Makers of flat servers, network switches and small power supplies need a 40 mm axial cooling fan. It runs as long as the host has power, often for years, and the host watches its speed. In a typical chassis one fan must carry off 40 W with the air warming by 15 K. It is screwed to a panel or held by rubber pins, and is replaced whole with a screwdriver, never repaired.

Its plug must fit a three-pin header with 0.64 mm square pins at 2.54 mm pitch and a friction lock, in the order ground, speed signal, +12 V. We expect to make 500,000 a year. We have moulding, stamping, machining, winding and electronics lines, a toolroom, and regular suppliers of castings, sintered parts, bearings, magnets, springs, cables, connectors, plating and adhesives.

| Need | Target or limit |
|---|---|
| Frame | 40 × 40 × 20 mm, each ±0.5 |
| Fixing | Four 3.5 ±0.3 mm through holes on a 32 mm square, for M3 |
| Air | At least 4 l/s free; at least 80 Pa shut off |
| Supply | 12 V ±10%; at most 0.2 A running at 12 V, 0.5 A at the start |
| Speed signal | Two pulses a turn |
| Blocked rotor | No damage; restarts by itself |
| Life | 40,000 h without a stop in 40 °C air; works from 0 to 60 °C |
| Noise | At most 36 dB(A) at 1 m |
| Mass | At most 35 g |
| Flammability | UL 94 V-0 for any structural plastic |
| Handling | 20 N thumb push on the rotor; 10 N pull on the leads together |
| Knocks | Moving parts stay inside both faces |
| Factory cost | At most 2 US dollars |

The designer's answer:

**How much air fits through a 40 mm square**

The heat sets the flow: 40 W at a 15 K rise needs 40 / (1.1 × 1005 × 15) = 0.0024 m³/s, or 2.4 l/s against the chassis. The 4 l/s free and 80 Pa shut off bracket that point.

The square limits the duct. I make the throat 37.6 mm, which leaves 1.2 mm of wall at the middle of each side, and flare both ends towards the corners, where there is room. A 36.6 mm rotor leaves a 0.5 mm tip gap at the outlet end of the throat. Draft opens it to 0.63 mm before the inlet flare.

Pressure decides the speed. At 9,000 rpm the tips run at 17.2 m/s, whose dynamic pressure is 0.5 × 1.2 × 17.2² = 178 Pa, so 80 Pa asks for 45% of it. At 6,000 rpm it would ask for all of it, 79 Pa, which I do not expect from plain blades in so short a duct. I take 9,000.

Five blades each span 58.5° and rise 9.2 mm at the root and 12.2 mm at the tip. At mid-span that is a pitch of 10.7 × 360 / 58.5 = 66 mm. Through the 688 mm² between hub and throat, at 150 turns a second, it would move 6.8 l/s without slip. The target is 59% of that. The blades do not overlap along the axis, so a straight-pull mould can make them. Three struts stand behind the five blades, so the blades do not all pass struts together. They are on the outlet side, which keeps their wakes out of the rotor.

**A motor inside the hub**

Brushes would not last 40,000 hours, so the motor is switched electronically. An inner rotor would need the stator around it. With about 5 mm of radial depth for the winding inside this hub, its air gap would lie near 5 mm radius. With the magnet outside, the gap lies near 8.5 mm. Torque goes roughly with the square, so the inner rotor gives little over a third. The outer rotor wins, and the hub itself carries the magnet.

A 20 mm hub would give 16% more air passage, but would take 1.6 mm off every motor radius. I keep 23.2 mm.

The magnet has four poles, so a Hall element under its rim gives two pulses a turn directly. Neodymium would be stronger, but the 2 dollar aim points to rubber-bonded ferrite. It presses into a drawn steel yoke with 0.08 mm of interference and centres itself.

The stator has four poles in ten 0.5 mm sheets. Opposite coils are in series, and two transistors, not in the model yet, are to switch the pairs in turn. A full bridge would use all the copper all the time, but needs four switches; cost decides again. Each coil has 185 turns of 0.07 mm wire and 19 ohms, so at 20 °C a pair draws at most 13.2 / 38 = 0.35 A at the start. Blocked at 12 V, it would turn 3.8 W into heat in 0.3 g of copper, about 33 K a second at first. The driver must therefore cut the current after half a second without a pulse and retry after five, which holds the average to 3.8 × 0.5 / 5.5 = 0.35 W.

A four-pole motor can also park on a dead point. Each pole's arc is centred 0.3 mm to one side, so the gap widens from 0.3 to 0.7 mm across the shoe and the magnet rests off that point. The pack must then not go in upside down, so a notch takes a rib of the insulators.

**Bearings that keep the tip gap for years**

A sleeve bearing is cheaper, but it loses oil in warm air and wears at whatever attitude the host dictates. Two shielded 2 × 5 × 2.3 mm ball bearings cost more; the savings above go towards them.

Their seats need a tolerance of about 0.01 mm, which a moulded frame will not hold from 0 to 60 °C. A turned brass tube carries both seats, and the frame is moulded round its grooved, knurled foot. The front bearing sits against a shoulder. A spring pushes the rear one towards the label, against a washer and a clip on the shaft. Its rate is about 1.4 N/mm and it is shortened by 1.4 mm, which gives 2 N. That takes out the play and far exceeds the air's thrust of about 0.1 N. The rotor weighs about 9 g, so it stays seated up to some 22 g of acceleration. A harder knock towards the inlet closes the spring from 4.3 to 3.5 mm. The hub starts 1 mm inside the face and stops 0.2 mm inside.

**Frame, board and leads**

The frame is PBT with 30% glass, V-0. Its volume is about 7 cm³; die-cast aluminium would add about 8 g and use up the margin under 35 g. Four slides form the waist between the 2.5 mm flanges. The screw holes run through closed posts, so a long screw does not bend the flanges.

A 20 N push on the middle of the rotor reaches three struts, 2.5 mm deep and 1.74 to 2 mm wide. With 12 mm free length the bending stress is (20 / 3 × 12 / 2) / 1.94 = 21 MPa, roughly a fifth of what this plastic carries.

The board lies between base and stator, with all its parts on the stator's side. The pins soldered into it will set the Hall element, once that has its place, against the poles, and a peg on the base turns board and stator the right way to the lead channel. The leads run in a channel beside one strut, then behind two lips of the flange. Glue holds them over 3 mm of the channel.

**Making half a million**

The frame, impeller and insulators are moulded, with inserts where metal must stay put: no screws and no pressing of hard parts into plastic. The impeller is moulded round yoke and shaft and gated on the axis, so no weld line crosses the hub. Sheets and washers come from progressive dies, and the sheets interlock in the die. The yoke is drawn and zinc plated. The shaft is turned, hardened and ground. The spring is coiled, the pins are cut from wire, the label is die-cut, and the board is etched, populated and reflowed. Bearings, clip, magnet, wire, fuse, plug, contacts, putty and glue are bought.

The pack goes between its insulators and is wound. The wire ends are wrapped on three pins and dip-tinned, and the board, with its leads, is soldered on. This stator is glued on the tube from the inlet side, and the leads are laid and glued. The front bearing follows, then the balanced rotor with its washer. From the label side come spring, rear bearing, washer and clip; a bay in the base lets the clip's applicator in. The label closes the tube, the contacts go into the plug, and the fan is tested.

**Check against the brief**

- Frame: met, 40 × 40 × 20 mm, with the label 0.05 mm below the face.
- Fixing: met. Holes are 3.6 mm at the faces and 3.39 mm at mid-depth, on 32 mm.
- Air and 40 W: to be tested. I estimate 4.5 l/s free and 2.5 l/s in a chassis. The rating of 10.1 CFM (4.8 l/s) and 104 Pa must not be printed before samples confirm it.
- Current: start met, 0.35 A at 13.2 V and about 0.38 A at 0 °C. Running current to be tested; I expect up to 0.18 A. The 1.44 W in the fan's name would be 0.12 A, so it must wait for that test too. Running from 10.8 to 13.2 V is to be tested too.
- Speed signal: missed so far. The four-pole magnet would give two pulses a turn, but the model's board has no Hall element or driver. Their circuit and their places on the board still have to be worked out. The host must pull the line up.
- Plug: met, three ways at 2.54 mm for 0.64 mm pins, with a friction ramp, in the host's order. It does not suit a PC's fan header.
- Blocked rotor: missed until that driver is worked out, then to be tested.
- Life and temperature: to be tested. I expect grease to set the life. The starting margin is small and needs a cold test at 10.8 V.
- Noise: to be tested.
- Mass: met, 28 g.
- V-0: specified for frame, impeller and insulators, but not shown. The rating depends on thickness, so the certificates must cover the 0.8 mm ribs in the hub and the insulators' 0.4 mm walls round the pins, or the grade must change. The bought plug is specified in V-0 nylon as well, which its maker's certificate still has to confirm.
- Thumb push: met for the struts when it is centred. A push at the hub's edge is to be tested, and so is the front bearing, for dents.
- Lead pull: to be tested. 10 N puts 0.8 MPa on the 12 mm² of glued channel floor.
- Knocks: met at nominal sizes, but with only 0.2 mm left at the inlet. At the label the shaft ends 0.8 mm inside, and the front bearing's shoulder stops it. The tube stands in just 2 mm of plastic, so side knocks need a test. The tolerances of spring, tube and hub must be added up against the 0.2 mm, and the hub lowered if they exceed it; then it must be checked on samples at the ends of the tolerances.
- Replacement: met, by one plug and the host's four screws.
- Cost: not costed. All parts and the assembly have to be priced at 500,000 a year before release. Ferrite, two switches, parts on one side of the board and moulded-in joints serve it.

Not every host protects its supply, and a shorted driver could burn the leads, so the board carries a 0.5 A chip fuse in its +12 V line, beside the red lead's hole. It lets the 0.38 A of a cold start pass. A switch stuck on draws only 13.2 / 38 = 0.35 A, the same as the start, which that fuse will not break. That is 4.6 W without a pause, enough to burn the coils. The circuit therefore needs a second cut-off, such as a thermal fuse at the coils, and samples must then show that this fault starts no fire. The driver parts' ratings and pin numbers must be checked against their data sheets before boards are ordered.

design.py (build123d, millimetres) builds the pieces and their assembly, and ends with product, the parts list, where each made piece names the folder of its shop programs. Its other words: bodies: what moves as one, the first standing still; joins: how the copies of a body hold; joints: a tree, each at 0 in the pose drawn; springs: their two ends; cables: drawn only; order: each copy with the way it comes from, and how far; show: about six seconds of the product at work; part_of: the larger machine; in_place: wound, tied or threaded where it sits; yearly: how many are made in a year; spec: the ratings, loads, sizes and flows of such a product; tools: tool points with their payload.

FILE: design.py
"""Brushless axial fan, 40 x 40 x 20, 12 V, 9000 rpm, on two ball bearings.

The fan's pieces are drawn about the axis z, which runs from the label face to the inlet; y points at the floor.
"""
from math import acos, asin, cos, degrees, hypot, radians, sin, tan

from build123d import *


# Frame. Both flanges are the standard 40 mm fan face, for M3 screws.
SIDE, DEPTH, CORNER_R, EDGE_R, FLANGE = 40, 20, 4, 0.3, 2.5
HOLE_PITCH, HOLE_D, POST_R, POST_BLEND = 32, 3.6, 3.1, 1.5
DUCT_R, THROAT_R, MOUTH_R, MOUTH_FLATS = 21, 18.8, 19.75, 38.2
OUTLET_FLARE = 5
PARTING_STEP = 0.15  # a step in the duct where the mould's halves meet
INLET_FLARE = 2.5
DRAFT, SLIDE_DRAFT, SHUT_DRAFT = 0.6, 1, 3  # the last is for struts, and where steel shuts on steel
BASE_R = 11.35
BASE_T, SKIRT_T = 1.4, 1.2
STRUTS, STRUT_ANGLE, STRUT_W, STRUT_H, STRUT_BLEND = 3, -9, 2, 2.5, 0.5
CHANNEL_W, CHANNEL_Z = 4.1, 3.4
CHANNEL_T, CHANNEL_END, CHANNEL_GAP, ENTRY_W = 0.9, -5.5, 0.2, 2  # the leads swing into the channel through a gap in the base's skirt
GUIDE_T, GUIDE_Z, GUIDE_END = 1.1, 2, -15.2
GLUE_FROM, GLUE_TO = -13, -16  # a bed of glue along the channel takes a pull on the leads
SLOT_Y, SLOT_W = 10.4, 1.5
POCKET = [(-SIDE / 2, SLOT_Y), (-15, SLOT_Y), (-16.4, 12), (-18.5, 13.4), (-SIDE / 2, 13.4)]
NOTCH = [(-SIDE / 2, 6), (-16.7, 12.3), (-SIDE / 2, 15.7)]
MARK_AT, MARK_D, MARK_DEPTH, PIP_D = (12.3, -18.1), 2.4, 0.3, 1.2
LABEL_D, LABEL_T, LABEL_SINK, LABEL_PLAY = 20, 0.1, 0.15, 0.15
WELL_R, WELL_Z, BOSS_WALL, BOSS_R, BOSS_Z = 5, 2.1, 1.3, 5, 4.1  # the boss stays 0.3 clear of the board
BAY_ANGLE, BAY_R, BAY_W = 270, 8.7, 5.5  # a bay in the well for the clip's applicator
PEG_R, PEG_D = 9.2, 1.5  # a peg on the bay's roof keys the board, and with it the stator

BEARING_BORE, BEARING_D, BEARING_W = 2, 5, 2.3  # ball bearing 682ZZ
INNER_RING_D, SHIELD_D, SHIELD_SINK = 2.9, 4.1, 0.2
CLIP_Z, CLIP_BORE, CLIP_D, CLIP_T = 1.6, 1.5, 4, 0.4  # DIN 6799 1.5
WASHER_BORE, WASHER_D, WASHER_T = 2.1, INNER_RING_D, 0.3  # keeps clip and hub off the shields
SPRING_D, SPRING_WIRE, SPRING_COILS = 4.8, 0.5, 5
SPRING_FITTED, SPRING_FREE = 4.3, 5.7  # 2 N of preload; under a knock it closes before the hub reaches the inlet face
REAR_BEARING_Z, FRONT_BEARING_Z = CLIP_Z + CLIP_T + WASHER_T, 11.6
SPRING_Z = REAR_BEARING_Z + BEARING_W
NOSE_Z = FRONT_BEARING_Z + BEARING_W + WASHER_T
TUBE_FOOT_D, TUBE_D, TUBE_BORE, TUBE_END, TUBE_CHAMFER = 7.5, 6.5, 4, 14.4, 0.2
SEAT_D = BEARING_D + 0.006  # the middle of H7
KEY_Z, KEY_W, KEY_D = 2.7, 0.9, 6.7  # groove that locks the tube in the frame
SHAFT_D = BEARING_BORE - 0.01  # within 0.002, so that it slides through the smallest inner ring
SHAFT_Z, SHAFT_END, SHAFT_CHAMFER, KNURL_D, KNURL_Z = 0.8, 18, 0.2, 2.1, NOSE_Z + 0.2
GROOVE_W = 0.5  # the clip's groove is as wide as the narrowest blade
ANCHOR_Z, ANCHOR_W, ANCHOR_D = 16.3, 0.7, 1.75  # groove that locks the shaft in the hub

# Board
BOARD_Z, BOARD_T, BOARD_D, LEAD_D = 4.4, 0.8, 22.5, 1.1
BOARD_BORE, PIN_HOLE, LEAD_HOLE, PEG_HOLE = 7.8, 1.2, 0.8, 1.8
LEAD_R, LEAD_ANGLES = 8.6, (141, 124, 107)
LANE_Z = CHANNEL_Z - LEAD_D / 2 - 0.1
FUSE_L, FUSE_W, FUSE_T, FUSE_ANGLE = 1.6, 0.8, 0.45, 160  # chip fuse 0603, between the +12 V lead's hole and a pin

# Stator: four poles. Opposite coils make a phase, wound for 9000 rpm at 12 V.
POLES, SHEETS, SHEET_T, STACK_Z = 4, 10, 0.5, 9.2
STACK_H = SHEETS * SHEET_T
CORE_BORE, CORE_R, TOOTH_W, SHOE_R, MOUTH_W, SHEET_BLEND = TUBE_D + 0.08, 4.5, 2.4, 7.4, 1.2, 0.3
POLE_R, POLE_SHIFT = 8.3, 0.3  # the air gap widens from 0.3 to 0.7 across each shoe, so the rotor parks off the dead point
DIMPLE_R, DIMPLE_D, DIMPLE_H, DIMPLE_GRIP = 4.4, 1, 0.25, 0.02  # half-sheared pegs lock the sheets into one pack
INDEX_D, INDEX_ANGLE = 1, 35  # a notch off the slot's middle takes a rib of the liners, so the pack fits one way up only
LINER_PLAY, LINER_T, LINER_H, CHEEK_T, GUARD_R = 0.1, 0.5, 2.4, 0.7, 8
LINED = LINER_PLAY + LINER_T
WIRE_D, TURNS, COIL_OHMS, COIL_BUILD, COIL_R = 0.07, 185, 19, 1.05, (CORE_R + SHOE_R) / 2
GUARD_H = CHEEK_T + COIL_BUILD + 0.3  # guards and collars stand above the last turns
PIN_D, PIN_Z, PIN_L, PIN_CHAMFER, PIN_BOSS_D = 0.8, 2.7, 5.9, 0.1, 1.6
PIN_R, PIN_ANGLES = 7.65, (0, 180, 90)  # on the guards, clear of the slots: phase A, common end, phase B
COIL_END = 12  # each coil's start and finish lie this far either side of its middle
WRAP_Z = 3.6  # the wire is wrapped and dip-tinned on the pins' tips, which then pass through the board

# Rotor
HUB_R, HUB_Z, TIP_R = 11.6, 7.4, 18.3
BLADES, BLADE_ANGLE, BLADE_SPAN, TRAIL_Z, LEAD_Z, CAMBER = 5, -93.5, 58.5, 8, 17.2, 0.5
TIP_TRAIL_Z, TIP_LEAD_Z = 6.2, 18.4  # a blade's tip reaches further toward both faces than its root
SWEPT_Z = TIP_TRAIL_Z - 1
BLADE_MIDDLE, BLADE_BLEND = 1.1, 1
BLADE_EDGE = 0.85  # the edges are left thick enough to fill
HUB_TOP, HUB_CORNER = 19, 2.2
HUB_ROOF, PAD_STEP = 1, 0.05
HUB_BOSS_D, NOSE_D, NOSE_H, RIB_T, RIB_H = 5, 3.6, 0.7, 0.8, 1.1
YOKE_D, YOKE_T, YOKE_BEND, YOKE_BORE, LOCK_R, LOCK_D = 21.2, 0.5, 1, 9, 6.8, 2
YOKE_TOP = HUB_TOP - HUB_ROOF
HEAD_W, HEAD_T = 3.2, 0.8  # heads of the studs, inside the yoke
MAGNET_D, MAGNET_BORE, MAGNET_H = YOKE_D - 2 * YOKE_T + 0.08, 17.6, 9  # the rubber is pressed in, and so centres itself
MAGNET_TOP = YOKE_TOP - YOKE_T - YOKE_BEND
PUTTY_R, PUTTY_D = 9, 3  # about 10 mg

# Plug: three ways at 2.54, for a friction-lock header with 0.64 square pins. Its order is the host's own: ground, speed, +12 V
WAYS, WAY_PITCH, PLUG_L, PLUG_W, PLUG_H = 3, 2.54, 12.8, 8.2, 4.8
CONTACT_L, CONTACT_W, CONTACT_H = 10, 1.9, 2.8
WINDOW_X, WINDOW_L, WINDOW_W, KEY_RIB = 7.5, 4, 1, 1
PLUG_AT = (-48, 45, KEY_RIB)


def polar(r, angle):
    return r * cos(radians(angle)), r * sin(radians(angle))


def lean(length, angle=DRAFT):
    return length * tan(radians(angle))


def ring(outside, bore, height):
    with BuildPart() as part:
        with BuildSketch():
            Circle(outside / 2)
            Circle(bore / 2, mode=Mode.SUBTRACT)
        extrude(amount=height)
    return part.part


def turned(*profile):
    """A profile of (r, z) revolved about the axis."""
    with BuildPart() as part:
        with BuildSketch(Plane.XZ):
            Polygon(*profile, align=None)
        revolve(axis=Axis.Z)
    return part.part


def waist(reach=SIDE):
    """The room between the flanges; it opens outward, as draft for the mould's slides."""
    inner, outer = FLANGE + lean(DUCT_R - THROAT_R, SLIDE_DRAFT), FLANGE - lean(reach - DUCT_R, SLIDE_DRAFT)
    return turned((THROAT_R, inner), (reach, outer), (reach, DEPTH - outer), (THROAT_R, DEPTH - inner))


def spider():
    """The motor base with its tangent struts, at their backs."""
    with BuildSketch() as plan:
        Circle(BASE_R)
        with PolarLocations(0, STRUTS, STRUT_ANGLE), Locations((0, BASE_R)):
            Rectangle(SIDE / 2, STRUT_W, align=(Align.MAX, Align.MAX))
        crotch = STRUT_ANGLE + 90 + degrees(acos(1 - STRUT_W / BASE_R))
        fillet([plan.vertices().sort_by_distance(polar(BASE_R, crotch + k * 360 / STRUTS))[0] for k in range(STRUTS)], STRUT_BLEND)
    return plan.sketch


def drafted_spider(z):
    """From the struts' backs to z: struts widen toward the inlet, and so does the room behind them."""
    with BuildPart() as part:
        extrude(spider().moved(Pos(Z=STRUT_H)), amount=z - STRUT_H, taper=SHUT_DRAFT if z < STRUT_H else -SHUT_DRAFT)
    return part.part


def beside_strut(start, width, end=0):
    """A strip along the lead strut, from `start` off its inner side, reaching from the frame to `end`."""
    with BuildSketch() as strip:
        with Locations(Rot(Z=STRUT_ANGLE)), Locations((end, BASE_R - STRUT_W - start)):
            Rectangle(SIDE / 2 + 2 + end, width, align=(Align.MAX, Align.MAX))
    return strip.sketch


def base_hollow():
    """The base is a shallow cup, open toward the lead channel."""
    with BuildSketch() as hollow:
        add(beside_strut(0, CHANNEL_W + ENTRY_W))
        add(spider(), mode=Mode.INTERSECT)
        Circle(BASE_R - SKIRT_T)
    return hollow.sketch


def channel_floor():
    with BuildSketch() as floor:
        add(beside_strut(-STRUT_W, STRUT_W + CHANNEL_W, CHANNEL_END))
        add(beside_strut(CHANNEL_W, GUIDE_T, GUIDE_END))
        Circle(MOUTH_R, mode=Mode.INTERSECT)
        Circle(BASE_R + CHANNEL_GAP, mode=Mode.SUBTRACT)
    return floor.sketch


def lead_pocket():
    """The leads cross the duct wall here and pass behind the two lips of the flange."""
    with BuildSketch() as pocket:
        add(beside_strut(0, CHANNEL_W, -10))
        Polygon(*POCKET, align=None)
        Rectangle(MOUTH_FLATS, MOUTH_FLATS, mode=Mode.INTERSECT)
        with Locations((-SIDE / 2, SLOT_Y)):
            Rectangle(4, SLOT_W)
    return pocket.sketch


def airway():
    """The throat, flared at both ends as far as the square allows."""
    inlet_z = DEPTH - INLET_FLARE
    with BuildPart() as air:
        add(turned((0, 0), (MOUTH_R, 0), (THROAT_R + PARTING_STEP, OUTLET_FLARE), (THROAT_R, OUTLET_FLARE),
                   (THROAT_R + lean(inlet_z - OUTLET_FLARE), inlet_z), (MOUTH_R, DEPTH), (0, DEPTH)))
        Box(MOUTH_FLATS, MOUTH_FLATS, 2 * DEPTH, mode=Mode.INTERSECT)
    return air.part


def motor_boss():
    """It holds the tube, roofs the clip's well and bay, and carries the board's peg."""
    roof = WELL_Z + BOSS_WALL
    with BuildPart() as boss:
        with BuildSketch(Plane.XY.offset(BASE_T).rotated((0, 0, BAY_ANGLE))):
            Rectangle(BASE_R, BAY_W + 2 * BOSS_WALL, align=(Align.MIN, Align.CENTER))
            Circle(BASE_R - SKIRT_T / 2, mode=Mode.INTERSECT)
            Circle(WELL_R + BOSS_WALL)
        extrude(amount=roof - BASE_T, taper=SHUT_DRAFT)
        with Locations((0, 0, roof)):
            Cone(BOSS_R + 0.1, BOSS_R, BOSS_Z - roof, align=(Align.CENTER, Align.CENTER, Align.MIN))
            with Locations(polar(PEG_R, BAY_ANGLE)):
                Cone(PEG_D / 2 + 0.05, PEG_D / 2 - 0.05, BOARD_Z + BOARD_T + 0.4 - roof, align=(Align.CENTER, Align.CENTER, Align.MIN))
    return boss.part


def clip_well():
    with BuildSketch() as well:
        Circle(WELL_R)
        with Locations(polar((BAY_R - BAY_W / 2) / 2, BAY_ANGLE)):
            SlotCenterToCenter(BAY_R - BAY_W / 2, BAY_W, rotation=BAY_ANGLE)
    return well.sketch


def make_frame():
    with BuildPart() as motor_base:
        add(drafted_spider(OUTLET_FLARE))  # pads fill the flare behind the struts
        with BuildSketch(Plane.XY.offset(CHANNEL_Z + CHANNEL_T)):
            add(channel_floor())
        extrude(amount=OUTLET_FLARE - CHANNEL_Z - CHANNEL_T)
        Cylinder(THROAT_R, 2 * DEPTH, mode=Mode.SUBTRACT)
        add(drafted_spider(0))
        with BuildSketch(Plane.XY.offset(STRUT_H)):  # lead channel
            add(channel_floor())
        extrude(amount=CHANNEL_Z + CHANNEL_T - STRUT_H)
        with BuildSketch(Plane.XY.offset(GUIDE_Z)):
            add(beside_strut(CHANNEL_W, GUIDE_T, GUIDE_END))
        extrude(amount=STRUT_H - GUIDE_Z)
        with BuildSketch(Plane.XY.offset(BASE_T)):
            add(base_hollow())
        extrude(amount=STRUT_H - BASE_T, mode=Mode.SUBTRACT)
        with BuildSketch(Plane.XY.offset(STRUT_H)):
            add(beside_strut(0, CHANNEL_W))
        extrude(amount=CHANNEL_Z - STRUT_H, mode=Mode.SUBTRACT)
        add(motor_boss())
        extrude(clip_well(), amount=WELL_Z, taper=SHUT_DRAFT, mode=Mode.SUBTRACT)  # the label covers it
        add(tube_blank(), mode=Mode.SUBTRACT)
        Cylinder(LABEL_D / 2 + LABEL_PLAY, 2 * LABEL_SINK, mode=Mode.SUBTRACT)
        Cylinder(MOUTH_R + 0.1, 2 * DEPTH, mode=Mode.INTERSECT)

    with BuildPart() as frame:
        with BuildSketch():
            RectangleRounded(SIDE, SIDE, CORNER_R)
        extrude(amount=DEPTH)
        fillet(frame.edges().filter_by(Plane.XY), EDGE_R)
        add(waist(), mode=Mode.SUBTRACT)
        with BuildSketch(Plane.XY.offset(FLANGE / 2)) as duct:  # duct and screw posts
            Circle(DUCT_R)
            with GridLocations(HOLE_PITCH, HOLE_PITCH, 2, 2):
                Circle(POST_R)
            fillet([v for v in duct.vertices() if abs(v.Y) > 1 and Vector(v.X, v.Y).length < DUCT_R + 0.01], POST_BLEND)
            Rectangle(SIDE, SIDE, mode=Mode.INTERSECT)
            Polygon(*NOTCH, align=None, mode=Mode.SUBTRACT)
        extrude(amount=DEPTH - FLANGE)
        with BuildSketch(Plane.XY.offset(DEPTH / 2)):  # the leads can be led back through the inlet flange
            Polygon(*NOTCH, align=None)
        extrude(amount=DEPTH / 2, mode=Mode.SUBTRACT)
        add(airway(), mode=Mode.SUBTRACT)
        extrude(lead_pocket(), amount=CHANNEL_Z, mode=Mode.SUBTRACT)
        add(motor_base.part)
        with GridLocations(HOLE_PITCH, HOLE_PITCH, 2, 2):  # cored from both ends
            add(turned((0, 0), (HOLE_D / 2, 0), (HOLE_D / 2 - lean(DEPTH / 2), DEPTH / 2), (HOLE_D / 2, DEPTH), (0, DEPTH)), mode=Mode.SUBTRACT)
        with BuildSketch(), PolarLocations(0, 2), Locations(MARK_AT):  # two round marks; the gate stands in the upper one
            Circle(MARK_D / 2)
            Circle(PIP_D / 2, mode=Mode.SUBTRACT)
        extrude(amount=MARK_DEPTH, mode=Mode.SUBTRACT)
    return frame.part


def tube_blank():
    """The bearing tube's outside: a knurled foot, a shoulder for the stator, and its seat."""
    foot, key, seat = TUBE_FOOT_D / 2, KEY_D / 2, TUBE_D / 2
    return turned((0, WELL_Z), (foot, WELL_Z), (foot, KEY_Z), (key, KEY_Z), (key, KEY_Z + KEY_W), (foot, KEY_Z + KEY_W), (foot, STACK_Z),
                  (seat, STACK_Z), (seat, TUBE_END - TUBE_CHAMFER), (seat - TUBE_CHAMFER, TUBE_END), (0, TUBE_END))


def make_bearing_tube():
    seat, bore, spring_seat = SEAT_D / 2, TUBE_BORE / 2, SPRING_Z + SPRING_FITTED
    with BuildPart() as tube:
        add(tube_blank())
        add(turned((0, WELL_Z), (seat + TUBE_CHAMFER, WELL_Z), (seat, WELL_Z + TUBE_CHAMFER), (seat, spring_seat), (bore, spring_seat), (bore, FRONT_BEARING_Z),
                   (seat, FRONT_BEARING_Z), (seat, TUBE_END - TUBE_CHAMFER), (seat + TUBE_CHAMFER, TUBE_END), (0, TUBE_END)), mode=Mode.SUBTRACT)
    return tube.part


def blade_line(r, s):
    """Height of the blade's middle line, and its slope, at the share s of the way from trailing to leading edge."""
    out = (r - HUB_R) / (TIP_R - HUB_R)
    trail = TRAIL_Z + out * (TIP_TRAIL_Z - TRAIL_Z)
    rise = LEAD_Z + out * (TIP_LEAD_Z - LEAD_Z) - trail
    return trail + rise * (s + CAMBER * s * (1 - s)), rise * (1 + CAMBER * (1 - 2 * s)) / (r * radians(BLADE_SPAN))


def blade_sweep(inner, outer, floor=None):
    """One blade between two radii, from trailing to leading edge; with a floor, the room under its middle line, which widens downward."""
    with BuildPart() as blade:
        for s in (k / 6 for k in range(7)):
            z, half = blade_line(HUB_R, s)[0], (BLADE_EDGE + (BLADE_MIDDLE - BLADE_EDGE) * 4 * s * (1 - s)) / 2
            root, tip = (half * hypot(1, blade_line(r, s)[1]) for r in (inner, outer))

            def point(r, off=0):
                return r, blade_line(r, s)[0] - z + off

            with BuildSketch(Plane(Pos(Z=z) * Rot(Z=BLADE_ANGLE + BLADE_SPAN * s) * Rot(X=90 + SHUT_DRAFT * (2 * s - 1)))):
                if floor is None:
                    with BuildLine():  # both faces sweep into the hub
                        for k in -1, 1:
                            Bezier(point(inner, k * (root + BLADE_BLEND)), point(inner + BLADE_BLEND / 2, k * root), point(inner + BLADE_BLEND, k * root), point(outer, k * tip))
                        Line(point(inner, -root - BLADE_BLEND), point(inner, root + BLADE_BLEND))
                        Line(point(outer, -tip), point(outer, tip))
                    make_face()
                else:
                    Polygon((inner, floor - z), (outer + lean(z - floor, SHUT_DRAFT), floor - z), point(outer), point(inner), align=None)
        loft()
    return blade.part


def blade_room():
    """The blades end at the tip circle, and above a cone that falls outward from the hub's rim."""
    return turned((0, HUB_Z), (HUB_R + PAD_STEP, HUB_Z), (TIP_R, SWEPT_Z), (TIP_R, HUB_TOP), (0, HUB_TOP))


def stud_heads():
    """They lock the yoke in the hub and stop the magnet; the pockets between them take the balancing putty."""
    roof, inner, step = YOKE_TOP - YOKE_T, LOCK_R - HEAD_W / 2, MAGNET_BORE / 2
    with BuildPart() as heads:
        with BuildSketch(Plane.XY.offset(roof)), PolarLocations(LOCK_R, BLADES):
            Rectangle(YOKE_D / 2, HEAD_W)
        extrude(amount=MAGNET_TOP - roof)
        add(turned((0, MAGNET_TOP), (step, MAGNET_TOP), (step - 0.3, roof - HEAD_T), (inner, roof - HEAD_T), (inner, roof), (0, roof)), mode=Mode.SUBTRACT)
        add(yoke_cup(YOKE_T), mode=Mode.INTERSECT)
    return heads.part


def make_impeller():
    height = HUB_TOP - HUB_Z
    with BuildPart() as blade:  # under each blade the hub's draft is reversed
        add(blade_sweep(HUB_R - 0.7, HUB_R + 1, HUB_Z - 1))
        add(turned((0, HUB_Z), (HUB_R + PAD_STEP, HUB_Z), (HUB_R + PAD_STEP + lean(height), HUB_TOP), (0, HUB_TOP)), mode=Mode.INTERSECT)
        add(blade_sweep(YOKE_D / 2 + 0.1, TIP_R + 1))
        add(blade_room(), mode=Mode.INTERSECT)
    with BuildPart() as impeller:
        add(turned((0, HUB_Z), (HUB_R, HUB_Z), (HUB_R - lean(height), HUB_TOP), (0, HUB_TOP)))
        fillet(impeller.edges().group_by(Axis.Z)[-1], HUB_CORNER)
        with PolarLocations(0, BLADES):
            add(blade.part)
        add(yoke_cup(0), mode=Mode.SUBTRACT)
        with BuildSketch(Plane.XY.offset(YOKE_TOP)):  # studs through the yoke
            with PolarLocations(LOCK_R, BLADES):
                Circle(LOCK_D / 2)
        extrude(amount=-YOKE_T)
        add(stud_heads())
        add(turned((0, NOSE_Z), (NOSE_D / 2, NOSE_Z), (HUB_BOSS_D / 2 - 0.1, NOSE_Z + NOSE_H), (HUB_BOSS_D / 2, YOKE_TOP), (0, YOKE_TOP)))
        with BuildSketch(Plane.XY.offset(YOKE_TOP)):  # ribs of the shaft's boss
            with PolarLocations(0, BLADES):
                Rectangle(YOKE_BORE / 2 - 0.4, RIB_T, align=(Align.MIN, Align.CENTER))
        extrude(amount=-RIB_H)
        add(make_shaft(), mode=Mode.SUBTRACT)
    return impeller.part


def yoke_cup(inset):
    """The yoke's outside as a solid, or with an inset its inside."""
    with BuildPart() as cup:
        with BuildSketch(Plane.XY.offset(HUB_Z)):
            Circle(YOKE_D / 2 - inset)
        extrude(amount=YOKE_TOP - HUB_Z - inset)
        fillet(cup.edges().group_by(Axis.Z)[-1], YOKE_BEND + YOKE_T - inset)
    return cup.part


def make_yoke():
    with BuildPart() as yoke:
        add(yoke_cup(0))
        add(yoke_cup(YOKE_T), mode=Mode.SUBTRACT)
        Hole(YOKE_BORE / 2, DEPTH)
        with PolarLocations(LOCK_R, BLADES):
            Hole(LOCK_D / 2, DEPTH)
    return yoke.part

def make_shaft():
    with BuildPart() as shaft:
        with BuildSketch(Plane.XY.offset(SHAFT_Z)):
            Circle(SHAFT_D / 2)
        extrude(amount=KNURL_Z - SHAFT_Z)
        with BuildSketch(Plane.XY.offset(KNURL_Z)):  # the knurled end lies in the hub
            Circle(KNURL_D / 2)
        extrude(amount=SHAFT_END - KNURL_Z)
        ends = shaft.edges().filter_by(GeomType.CIRCLE).sort_by(Axis.Z)
        chamfer([ends[0], ends[-1]], SHAFT_CHAMFER)
        for z, width, root in (CLIP_Z, GROOVE_W, CLIP_BORE), (ANCHOR_Z, ANCHOR_W, ANCHOR_D):
            with Locations((0, 0, z)):
                add(ring(2 * SHAFT_D, root, width), mode=Mode.SUBTRACT)
    return shaft.part

def slots(inset=0):
    """The winding slots between the poles, made smaller by an inset."""
    with BuildSketch() as plan:
        Circle(SHOE_R - inset)
        with PolarLocations(0, POLES, 180 / POLES):
            Rectangle(POLE_R + 1, MOUTH_W, align=(Align.MIN, Align.CENTER))
        Circle(CORE_R + inset, mode=Mode.SUBTRACT)
        with PolarLocations(0, POLES // 2, angular_range=180):
            Rectangle(2 * POLE_R, TOOTH_W + 2 * inset, mode=Mode.SUBTRACT)
        if inset < INDEX_D / 2:
            with Locations(polar(CORE_R + LINER_PLAY, INDEX_ANGLE)):
                Circle(INDEX_D / 2 - inset)
    return plan.sketch


def pole_faces():
    """The lamination's rim: each pole's arc stands a little off centre."""
    with BuildSketch() as quarter:
        with Locations((0, POLE_SHIFT)):
            Circle(POLE_R)
        Polygon((0, 0), polar(SIDE, -180 / POLES), polar(SIDE, 180 / POLES), align=None, mode=Mode.INTERSECT)
    with BuildSketch() as rim:
        with PolarLocations(0, POLES):
            add(quarter.sketch)
    return rim.sketch


def sheet_plan():
    with BuildSketch() as plan:
        add(pole_faces())
        add(slots(), mode=Mode.SUBTRACT)
        fillet([v for v in plan.vertices() if Vector(v).length < SHOE_R + 0.01], SHEET_BLEND)
        Circle(CORE_BORE / 2, mode=Mode.SUBTRACT)
    return plan.sketch


def make_lamination():
    """Its pegs are pressed into the pits of the next sheet."""
    with BuildPart() as sheet:
        extrude(sheet_plan(), amount=SHEET_T)
        with PolarLocations(DIMPLE_R, POLES):
            Cylinder(DIMPLE_D / 2, 2 * DIMPLE_H, mode=Mode.SUBTRACT)
        with BuildSketch(Plane.XY.offset(SHEET_T)), PolarLocations(DIMPLE_R, POLES):
            Circle((DIMPLE_D + DIMPLE_GRIP) / 2)
        extrude(amount=DIMPLE_H)
    return sheet.part


def make_end_lamination():
    """The last sheet of a pack is pierced instead, which parts it from the next pack."""
    with BuildPart() as sheet:
        extrude(sheet_plan(), amount=SHEET_T)
        with PolarLocations(DIMPLE_R, POLES):
            Hole(DIMPLE_D / 2)
    return sheet.part


def insulator(side, collar):
    """Its cheek lies on the stack at z = 0 and faces `side` along the axis; its liners reach into the slots."""
    bore, inner, outer = BOARD_BORE / 2, CORE_R + LINED, SHOE_R - LINED  # the coils lie between the collar and the guards
    profile = [(bore, 0), (GUARD_R, 0), (GUARD_R - lean(GUARD_H), GUARD_H), (outer + lean(GUARD_H), GUARD_H), (outer, CHEEK_T),
               (inner, CHEEK_T), (inner - lean(collar), collar), (bore + lean(collar), collar)]
    with BuildSketch() as liners:
        add(slots(LINER_PLAY))
        Circle(SHOE_R - LINER_PLAY, mode=Mode.INTERSECT)
        fillet([v for v in liners.vertices() if min(abs(v.X), abs(v.Y)) < TOOTH_W / 2 + LINED], SHEET_BLEND)
    with BuildPart() as part:
        add(turned(*[(r, side * z) for r, z in profile]))
        extrude(liners.sketch, amount=LINER_H, dir=(0, 0, -side))
        extrude(slots(LINED), amount=STACK_H, both=True, mode=Mode.SUBTRACT)
    return part.part


def make_front_insulator():
    return insulator(1, GUARD_H)


def pin_inserts(spread=1):
    """The pins, where they stand in the rear insulator."""
    return [Pos(spread * Vector(*polar(PIN_R, a), PIN_Z - STACK_Z)) * make_pin() for a in PIN_ANGLES]


def make_rear_insulator():
    """Its collar spaces the board and carries the links between the coils; three guards are moulded round the pins."""
    pins = pin_inserts()
    with BuildPart() as rear:
        add(insulator(-1, STACK_Z - BOARD_Z - BOARD_T))
        with BuildSketch(), Locations(*[polar(PIN_R, a) for a in PIN_ANGLES]):
            Circle(PIN_BOSS_D / 2)
        extrude(amount=-GUARD_H, taper=DRAFT)
        add(pins, mode=Mode.SUBTRACT)
    return rear.part


def make_coil():  # the turns are drawn as one solid
    wide, high = TOOTH_W + 2 * LINED, STACK_H + 2 * CHEEK_T
    with BuildPart() as coil:
        with BuildSketch(Plane.YZ):
            RectangleRounded(wide + 2 * COIL_BUILD, high + 2 * COIL_BUILD, COIL_BUILD)
            Rectangle(wide, high, mode=Mode.SUBTRACT)
        extrude(amount=SHOE_R)
        Cylinder(SHOE_R - LINED, DEPTH, mode=Mode.INTERSECT)
        Cylinder(CORE_R + LINED, DEPTH, mode=Mode.SUBTRACT)
    return coil.part


def make_pin():
    with BuildPart() as pin:
        Cylinder(PIN_D / 2, PIN_L, align=(Align.CENTER, Align.CENTER, Align.MIN))
        chamfer(pin.edges().filter_by(GeomType.CIRCLE), PIN_CHAMFER)
    return pin.part


def make_board():
    with BuildPart() as board:
        add(ring(BOARD_D, BOARD_BORE, BOARD_T))
        with Locations(*[polar(PIN_R, a) for a in PIN_ANGLES]):
            Hole(PIN_HOLE / 2)
        with Locations(*[polar(LEAD_R, a) for a in LEAD_ANGLES]):
            Hole(LEAD_HOLE / 2)
        with Locations(polar(PEG_R, BAY_ANGLE)):
            Hole(PEG_HOLE / 2)
    return board.part


def make_fuse():
    with BuildPart() as fuse:
        Box(FUSE_W, FUSE_L, FUSE_T, align=(Align.CENTER, Align.CENTER, Align.MIN))
    return fuse.part


def make_label():
    with BuildPart() as label:
        Cylinder(LABEL_D / 2, LABEL_T, align=(Align.CENTER, Align.CENTER, Align.MIN))
    return label.part


def make_washer():
    return ring(WASHER_D, WASHER_BORE, WASHER_T)


def make_spring():
    return ring(SPRING_D, SPRING_D - 2 * SPRING_WIRE, SPRING_FITTED)


def make_magnet():
    return ring(MAGNET_D, MAGNET_BORE, MAGNET_H)


def make_putty():  # its weight and its pocket differ from rotor to rotor
    with BuildPart() as putty:
        with BuildSketch(Plane.XY.offset(MAGNET_TOP)), Locations(polar(PUTTY_R, 180 / BLADES)):
            Circle(PUTTY_D / 2)
        extrude(amount=YOKE_BEND, taper=-10)
        add(yoke_cup(YOKE_T), mode=Mode.INTERSECT)
        Cylinder(GUARD_R + 0.5, 2 * DEPTH, mode=Mode.SUBTRACT)
    return putty.part


def lane(k):
    """Where a lead lies across the channel."""
    return BASE_R - STRUT_W - CHANNEL_W + (k + 0.5) * CHANNEL_W / WAYS


def make_lead_glue():
    with BuildPart() as glue:
        with BuildSketch(Plane.XY.offset(STRUT_H)):
            add(beside_strut(0, CHANNEL_W, GLUE_FROM))
            add(beside_strut(0, CHANNEL_W, GLUE_TO), mode=Mode.SUBTRACT)
        extrude(amount=CHANNEL_Z - STRUT_H)
        with Locations(Rot(Z=STRUT_ANGLE)), Locations(*[(0, lane(k), LANE_Z) for k in range(WAYS)]):
            Cylinder(LEAD_D / 2, SIDE, rotation=(0, 90, 0), mode=Mode.SUBTRACT)
    return glue.part


def make_inner_ring():
    return ring(INNER_RING_D, BEARING_BORE, BEARING_W)


def make_outer_ring():  # one solid with its balls and shields
    with BuildPart() as outer:
        add(ring(BEARING_D, SHIELD_D, BEARING_W))
        with Locations((0, 0, SHIELD_SINK)):
            add(ring(SHIELD_D, INNER_RING_D + 0.1, BEARING_W - 2 * SHIELD_SINK))
    return outer.part


def make_clip():
    with BuildPart() as clip:
        with BuildSketch():
            Circle(CLIP_D / 2)
            Circle(CLIP_BORE / 2, mode=Mode.SUBTRACT)
            Polygon((0, -0.6), (CLIP_D / 2, -0.75), (CLIP_D / 2, 0.75), (0, 0.6), align=None, mode=Mode.SUBTRACT)
        extrude(amount=CLIP_T)
    return clip.part


def make_plug():
    """The leads enter at x = 0; the contacts' lances catch in the windows."""
    with BuildPart() as plug:
        Box(PLUG_L, PLUG_W, PLUG_H, align=(Align.MIN, Align.CENTER, Align.MIN))
        with GridLocations(0, WAY_PITCH, 1, WAYS):
            with Locations((0, 0, PLUG_H / 2)):
                Box(PLUG_L - 1, CONTACT_W + 0.1, CONTACT_H + 0.1, align=(Align.MIN, Align.CENTER, Align.CENTER), mode=Mode.SUBTRACT)
                Box(2 * PLUG_L, 1, 1, mode=Mode.SUBTRACT)
            with Locations((WINDOW_X, 0, PLUG_H)):
                Box(WINDOW_L, WINDOW_W, PLUG_H, align=(Align.MIN, Align.CENTER, Align.CENTER), mode=Mode.SUBTRACT)
        with Locations((PLUG_L, 0, 0)), GridLocations(0, PLUG_W - KEY_RIB, 1, 2):  # key ribs
            Box(0.6 * PLUG_L, KEY_RIB, KEY_RIB, align=(Align.MAX, Align.CENTER, Align.MAX))
        with BuildSketch(Plane.XZ):  # friction ramp
            Polygon((PLUG_L - 3, 0), (PLUG_L - 2, -0.7), (PLUG_L, 0), align=None)
        extrude(amount=WAY_PITCH, both=True)
    return plug.part


def make_contact():  # a folded strip with a spring leaf, drawn as a block
    with BuildPart() as contact:
        with Locations((PLUG_L - 1, 0, PLUG_H / 2)):
            Box(CONTACT_L, CONTACT_W, CONTACT_H, align=(Align.MAX, Align.CENTER, Align.CENTER))
            Box(CONTACT_L, 0.64, 0.64, mode=Mode.SUBTRACT)
        with BuildSketch(Plane.XZ):  # lance
            root = (PLUG_H + CONTACT_H) / 2
            Polygon((WINDOW_X, root), (WINDOW_X + WINDOW_L - 0.5, root), (WINDOW_X, root + 0.5), align=None)
        extrude(amount=WINDOW_W / 2 - 0.05, both=True)
    return contact.part


FAN = Location((0, 0, SIDE / 2), (-90, 0, 0))


def at(z, r=0, angle=0):
    """A place in the fan."""
    return FAN * Rot(Z=angle) * Pos(r, 0, z)


def spot(z, r, angle):
    return list(at(z, r, angle).position)


def way(k):
    return (k - (WAYS - 1) / 2) * WAY_PITCH


def lead(k, colour, pole, exit_z, out):
    """From its hole in the board, along the channel, through the glue, behind the lips, and round to its contact."""
    strut, outward = FAN * Rot(Z=STRUT_ANGLE), [-cos(radians(STRUT_ANGLE)), 0, sin(radians(STRUT_ANGLE))]
    channel = [(-BASE_R * cos(asin(lane(k) / BASE_R)), STRUT_H), (GLUE_FROM, LANE_Z), (GLUE_TO, LANE_Z)]
    x, y, z = PLUG_AT
    return {"d": LEAD_D, "finish": f"{colour} plastic", "through": [["frame", point, heading] for point, heading in [
        (spot(BOARD_Z, LEAD_R, LEAD_ANGLES[k]), [0, -1, 0]),
        *[(list((strut * Pos(along, lane(k), depth)).position), outward) for along, depth in channel],
        ([-SIDE / 2, FLANGE + LEAD_D / 2 + 0.05, exit_z], [-1, 0, -0.1]),
        ([-34, FLANGE + 1, out], [-1, 0, -0.05]),
        ([-68 - way(pole), y / 2, 3 + k], [0, 1, 0]),
        ([x + PLUG_L - 1 - CONTACT_L, y + way(pole), z + PLUG_H / 2], [1, 0, 0])]]}


def on_pin(angle):
    """From the soldered wrap, up the pin and over the guard."""
    return [(WRAP_Z, PIN_R - (PIN_D + WIRE_D) / 2, angle), *[(z, PIN_R - PIN_HOLE / 2 + WIRE_D, angle) for z in (BOARD_Z, BOARD_Z + BOARD_T, STACK_Z - GUARD_H - 0.4)]]


def on_coil(angle, end):
    return [(STACK_Z - CHEEK_T - COIL_BUILD, COIL_R, angle + end * COIL_END)]


def round_collar(start, end, z):
    """The wire lies on the rear collar, shut in between the coils and the board."""
    return [(z, CORE_R + LINED + WIRE_D, a) for a in range(start + 30, end, 30)]


def wire(places):
    points = [Vector(spot(*place)) for place in places]
    return {"d": WIRE_D, "finish": "copper", "through": [
        ["frame", list(point), list((after - before).normalized())]
        for before, point, after in zip(points[:1] + points, points, points[1:] + points[-1:])]}


if __name__ == "__main__":
    lamination, coil, pin, washer, contact = make_lamination(), make_coil(), make_pin(), make_washer(), make_contact()
    inner_ring, outer_ring = make_inner_ring(), make_outer_ring()
    assembly = Compound(children=[
        FAN * make_frame(),  # Frame-1
        FAN * make_bearing_tube(),  # Bearing tube-1
        at(LABEL_SINK - LABEL_T) * make_label(),  # Label-1
        at(BOARD_Z) * make_board(),  # Board-1
        at(BOARD_Z + BOARD_T, LEAD_R, FUSE_ANGLE) * make_fuse(),  # Fuse-1
        at(STACK_Z) * make_rear_insulator(),  # Rear insulator-1
        at(STACK_Z + STACK_H) * make_front_insulator(),  # Front insulator-1
        *[at(STACK_Z + k * SHEET_T) * lamination for k in range(SHEETS - 1)],  # Lamination
        at(STACK_Z + STACK_H - SHEET_T) * make_end_lamination(),  # End lamination-1
        *[at(STACK_Z + STACK_H / 2, 0, k * 360 / POLES) * coil for k in range(POLES)],  # Coil
        *[at(PIN_Z, PIN_R, a) * pin for a in PIN_ANGLES],  # Terminal pin
        *[at(z) * outer_ring for z in (REAR_BEARING_Z, FRONT_BEARING_Z)],  # Bearing outer ring
        *[at(z) * inner_ring for z in (REAR_BEARING_Z, FRONT_BEARING_Z)],  # Bearing inner ring
        at(SPRING_Z) * make_spring(),  # Spring-1
        *[at(z - WASHER_T) * washer for z in (REAR_BEARING_Z, NOSE_Z)],  # Washer
        at(CLIP_Z, 0, BAY_ANGLE + 180) * make_clip(),  # Clip-1
        FAN * make_shaft(),  # Shaft-1
        FAN * make_impeller(),  # Impeller-1
        FAN * make_yoke(),  # Yoke-1
        at(MAGNET_TOP - MAGNET_H) * make_magnet(),  # Magnet ring-1
        FAN * make_putty(),  # Balancing putty-1
        FAN * make_lead_glue(),  # Lead glue-1
        Location(PLUG_AT) * make_plug(),  # Plug-1
        *[Location(PLUG_AT) * Pos(Y=way(k)) * contact for k in range(WAYS)],  # Contact
    ])

INLET, OUTLET = [0, 1, 0], [0, -1, 0]
STACK = [*(f"Lamination-{k + 1}" for k in range(SHEETS - 1)), "End lamination-1"]
COILS = [f"Coil-{k + 1}" for k in range(POLES)]
CONTACTS = [f"Contact-{k + 1}" for k in range(WAYS)]
PINS = [f"Terminal pin-{k + 1}" for k in range(len(PIN_ANGLES))]
BEARING = "ball bearing 682ZZ 2 x 5 x 2.3"

product = {
    "name": "Axial fan 40 x 20, 12 V 1.44 W 10.1 CFM 104 Pa",
    "yearly": 500000,
    "part_of": "1U server or network switch",
    "pieces": {
        "Frame": {"folder": "frame", "material": "PBT-GF30 V0", "finish": "black plastic"},
        "Bearing tube": {"folder": "bearing_tube", "material": "brass C360", "finish": "brass"},
        "Label": {"folder": "label", "material": "PET", "finish": "white plastic"},
        "Board": {"folder": "board", "material": "FR4", "finish": "green"},
        "Rear insulator": {"folder": "rear_insulator", "material": "PA6 V0", "finish": "black plastic"},
        "Front insulator": {"folder": "front_insulator", "material": "PA6 V0", "finish": "black plastic"},
        "Lamination": {"folder": "lamination", "material": "electrical steel M400-50A", "finish": "steel"},
        "End lamination": {"folder": "end_lamination", "material": "electrical steel M400-50A", "finish": "steel"},
        "Terminal pin": {"folder": "terminal_pin", "material": "brass C260", "finish": "tin"},
        "Spring": {"folder": "spring", "material": "stainless steel 304", "finish": "stainless steel"},
        "Washer": {"folder": "washer", "material": "stainless steel 304", "finish": "stainless steel"},
        "Shaft": {"folder": "shaft", "material": "stainless steel 420", "finish": "stainless steel"},
        "Impeller": {"folder": "impeller", "material": "PBT-GF30 V0", "finish": "black plastic"},
        "Yoke": {"folder": "yoke", "material": "steel DC01", "finish": "zinc steel"},
        "Coil": {"bought": f"enamelled copper wire {WIRE_D}, {TURNS} turns, {COIL_OHMS} ohms", "material": "copper", "finish": "copper", "grams": 0.15},  # only the wire is bought
        "Magnet ring": {"bought": f"rubber-bonded ferrite magnet ring {MAGNET_D:.2f} x {MAGNET_BORE} x {MAGNET_H}, four poles", "material": "ferrite", "finish": "dark grey plastic", "grams": 2.5},
        "Balancing putty": {"bought": "epoxy balancing putty", "material": "epoxy", "finish": "blue plastic", "grams": 0.01},
        "Lead glue": {"bought": "UV-curing glue for PVC leads", "material": "acrylic", "finish": "clear", "grams": 0.01},
        "Bearing outer ring": {"bought": BEARING, "material": "bearing steel 100Cr6", "finish": "steel", "grams": 0.15},
        "Bearing inner ring": {"bought": BEARING, "material": "bearing steel 100Cr6", "finish": "steel", "grams": 0.05},
        "Clip": {"bought": "DIN6799 1.5"},
        "Fuse": {"bought": "chip fuse 0603, 0.5 A, 32 V", "material": "FR4", "finish": "white plastic", "grams": 0.002},
        "Plug": {"bought": "plug housing, 3 ways at 2.54, friction lock, V-0", "material": "PA6 V0", "finish": "white plastic", "grams": 0.35},
        "Contact": {"bought": "crimp contact for 2.54 plug, 26 AWG, 2 A", "material": "phosphor bronze", "finish": "brass", "grams": 0.06},
    },
    "bodies": {  # washers and inner rings are not fixed to the shaft: the preload's friction takes them round
        "frame": ["Frame-1"],
        "rotor": ["Impeller-1", "Yoke-1", "Magnet ring-1", "Balancing putty-1", "Shaft-1", "Clip-1", "Washer-1", "Washer-2", "Bearing inner ring-1", "Bearing inner ring-2"],
    },
    "joins": [
        ["Frame-1", "Bearing tube-1", "overmould"], ["Label-1", "Frame-1", "glue"], ["Lead glue-1", "Frame-1", "glue"],
        *[[sheet, above, "press"] for sheet, above in zip(STACK, STACK[1:])], *[[sheet, "Bearing tube-1", "glue"] for sheet in STACK],
        *[[c, i, "tie"] for c in COILS for i in ("Rear insulator-1", "Front insulator-1")],
        *[["Rear insulator-1", p, "overmould"] for p in PINS], *[[p, "Board-1", "solder"] for p in PINS], ["Fuse-1", "Board-1", "solder"],
        ["Impeller-1", "Shaft-1", "overmould"], ["Impeller-1", "Yoke-1", "overmould"], ["Magnet ring-1", "Yoke-1", "press"], ["Balancing putty-1", "Yoke-1", "glue"],
        ["Clip-1", "Shaft-1", "snap"], *[[c, "Plug-1", "snap"] for c in CONTACTS],
    ],
    "joints": [{"name": "spin", "type": "hinge", "on": "frame", "moves": "rotor", "at": spot(DEPTH / 2, 0, 0), "axis": INLET}],
    # The spring's second end bears on the rear outer ring, which is free to slide in the tube and is counted with the frame
    "springs": [{"copy": "Spring-1", "from": ["frame", spot(SPRING_Z + SPRING_FITTED, 0, 0)], "to": ["frame", spot(SPRING_Z, 0, 0)]}],
    "cables": [lead(0, "red", 2, 10.5, 10), lead(1, "black", 0, 9.2, 8.9), lead(2, "blue", 1, 7.5, 7.6),
               *[wire(on_pin(a) + on_coil(a, end)) for a, end in zip(PIN_ANGLES, (1, -1, -1))],
               wire(on_coil(180, 1) + round_collar(180, 360, 7.1) + on_coil(360, -1)),  # phase A
               wire(on_coil(90, 1) + round_collar(90, 270, 6.9) + on_coil(270, -1)),  # phase B
               wire(on_pin(180) + round_collar(180, 300, 6.7) + on_coil(270, 1))],
    "order": [
        {"put": ["Bearing tube-1"]},
        {"put": ["Frame-1"], "from": OUTLET, "travel": 20},  # not pushed on but moulded round the tube
        {"group": "stator", "steps": [
            {"put": PINS},
            {"put": ["Rear insulator-1"], "from": INLET, "travel": 8},  # not pushed on but moulded round the pins
            {"group": "core", "steps": [{"put": STACK[:1]}, *[{"put": [sheet], "from": INLET, "travel": 2} for sheet in STACK[1:]]]},  # stacked in the die
            {"put": ["@core"], "from": INLET, "travel": 8},
            {"put": ["Front insulator-1"], "from": INLET, "travel": 8},
            {"put": COILS, "in_place": "wound"},
            {"group": "circuit", "steps": [{"put": ["Board-1"]}, {"put": ["Fuse-1"], "from": INLET, "travel": 3}]},
            {"put": ["@circuit"], "from": OUTLET, "travel": 8}]},  # with the leads already soldered in
        {"put": ["@stator"], "from": INLET, "travel": 20},
        {"put": ["Lead glue-1"], "in_place": "poured"},  # once the leads are swung into the channel and laid behind the lips
        {"put": ["Bearing outer ring-2", "Bearing inner ring-2"], "from": INLET, "travel": 10},
        {"group": "rotor", "steps": [
            {"put": ["Shaft-1", "Yoke-1"]},
            {"put": ["Impeller-1"], "from": INLET, "travel": 14},  # not pushed on but moulded round both
            {"put": ["Magnet ring-1"], "from": OUTLET, "travel": 18},
            {"put": ["Balancing putty-1"], "path": [list(at(0, -2, 180 / BLADES).position - FAN.position), [0, -18, 0]]},  # each rotor is spun, and puttied to G6.3 (0.06 g mm)
            {"put": ["Washer-2"], "from": OUTLET, "travel": 18}]},
        {"put": ["@rotor"], "from": INLET, "travel": 22},
        {"put": ["Spring-1"], "from": OUTLET, "travel": 12},
        {"put": ["Bearing outer ring-1", "Bearing inner ring-1"], "from": OUTLET, "travel": 8},
        {"put": ["Washer-1"], "from": OUTLET, "travel": 5},
        {"put": ["Clip-1"], "path": [[0, 0, 3], [0, -5, 0]]},  # from the bay, while a nose opposite holds the outer ring down
        {"put": ["Label-1"], "from": OUTLET, "travel": 5},
        {"put": ["Plug-1"], "from": [0, 0, 1], "travel": 10},
        {"put": CONTACTS, "from": [-1, 0, 0], "travel": 14},  # already crimped on the leads
    ],
    "show": [{"move": {"spin": 360}, "seconds": 2}, {"move": {"spin": 2880}, "seconds": 4, "steady": True}],
    "spec": {
        "mates": [["Frame-1", "fan 40"]],
        "swap": {"pull": OUTLET, "grip": "Frame-1", "tools": True},
        "air": {"in": INLET, "watts": 40, "rise": 15},  # the host's heat, not the fan's own
        "flows": [{"of": "air", "bar": 0.001, "in": [0, DEPTH - 0.5, SIDE - 5], "out": [0, 0.5, SIDE - 5]}],
        "amps": {"Contact-1": 0.18, "Contact-3": 0.18},  # ground and +12 V
        "volts": 12, "watts": 1.44, "grams": 28,
    },
}
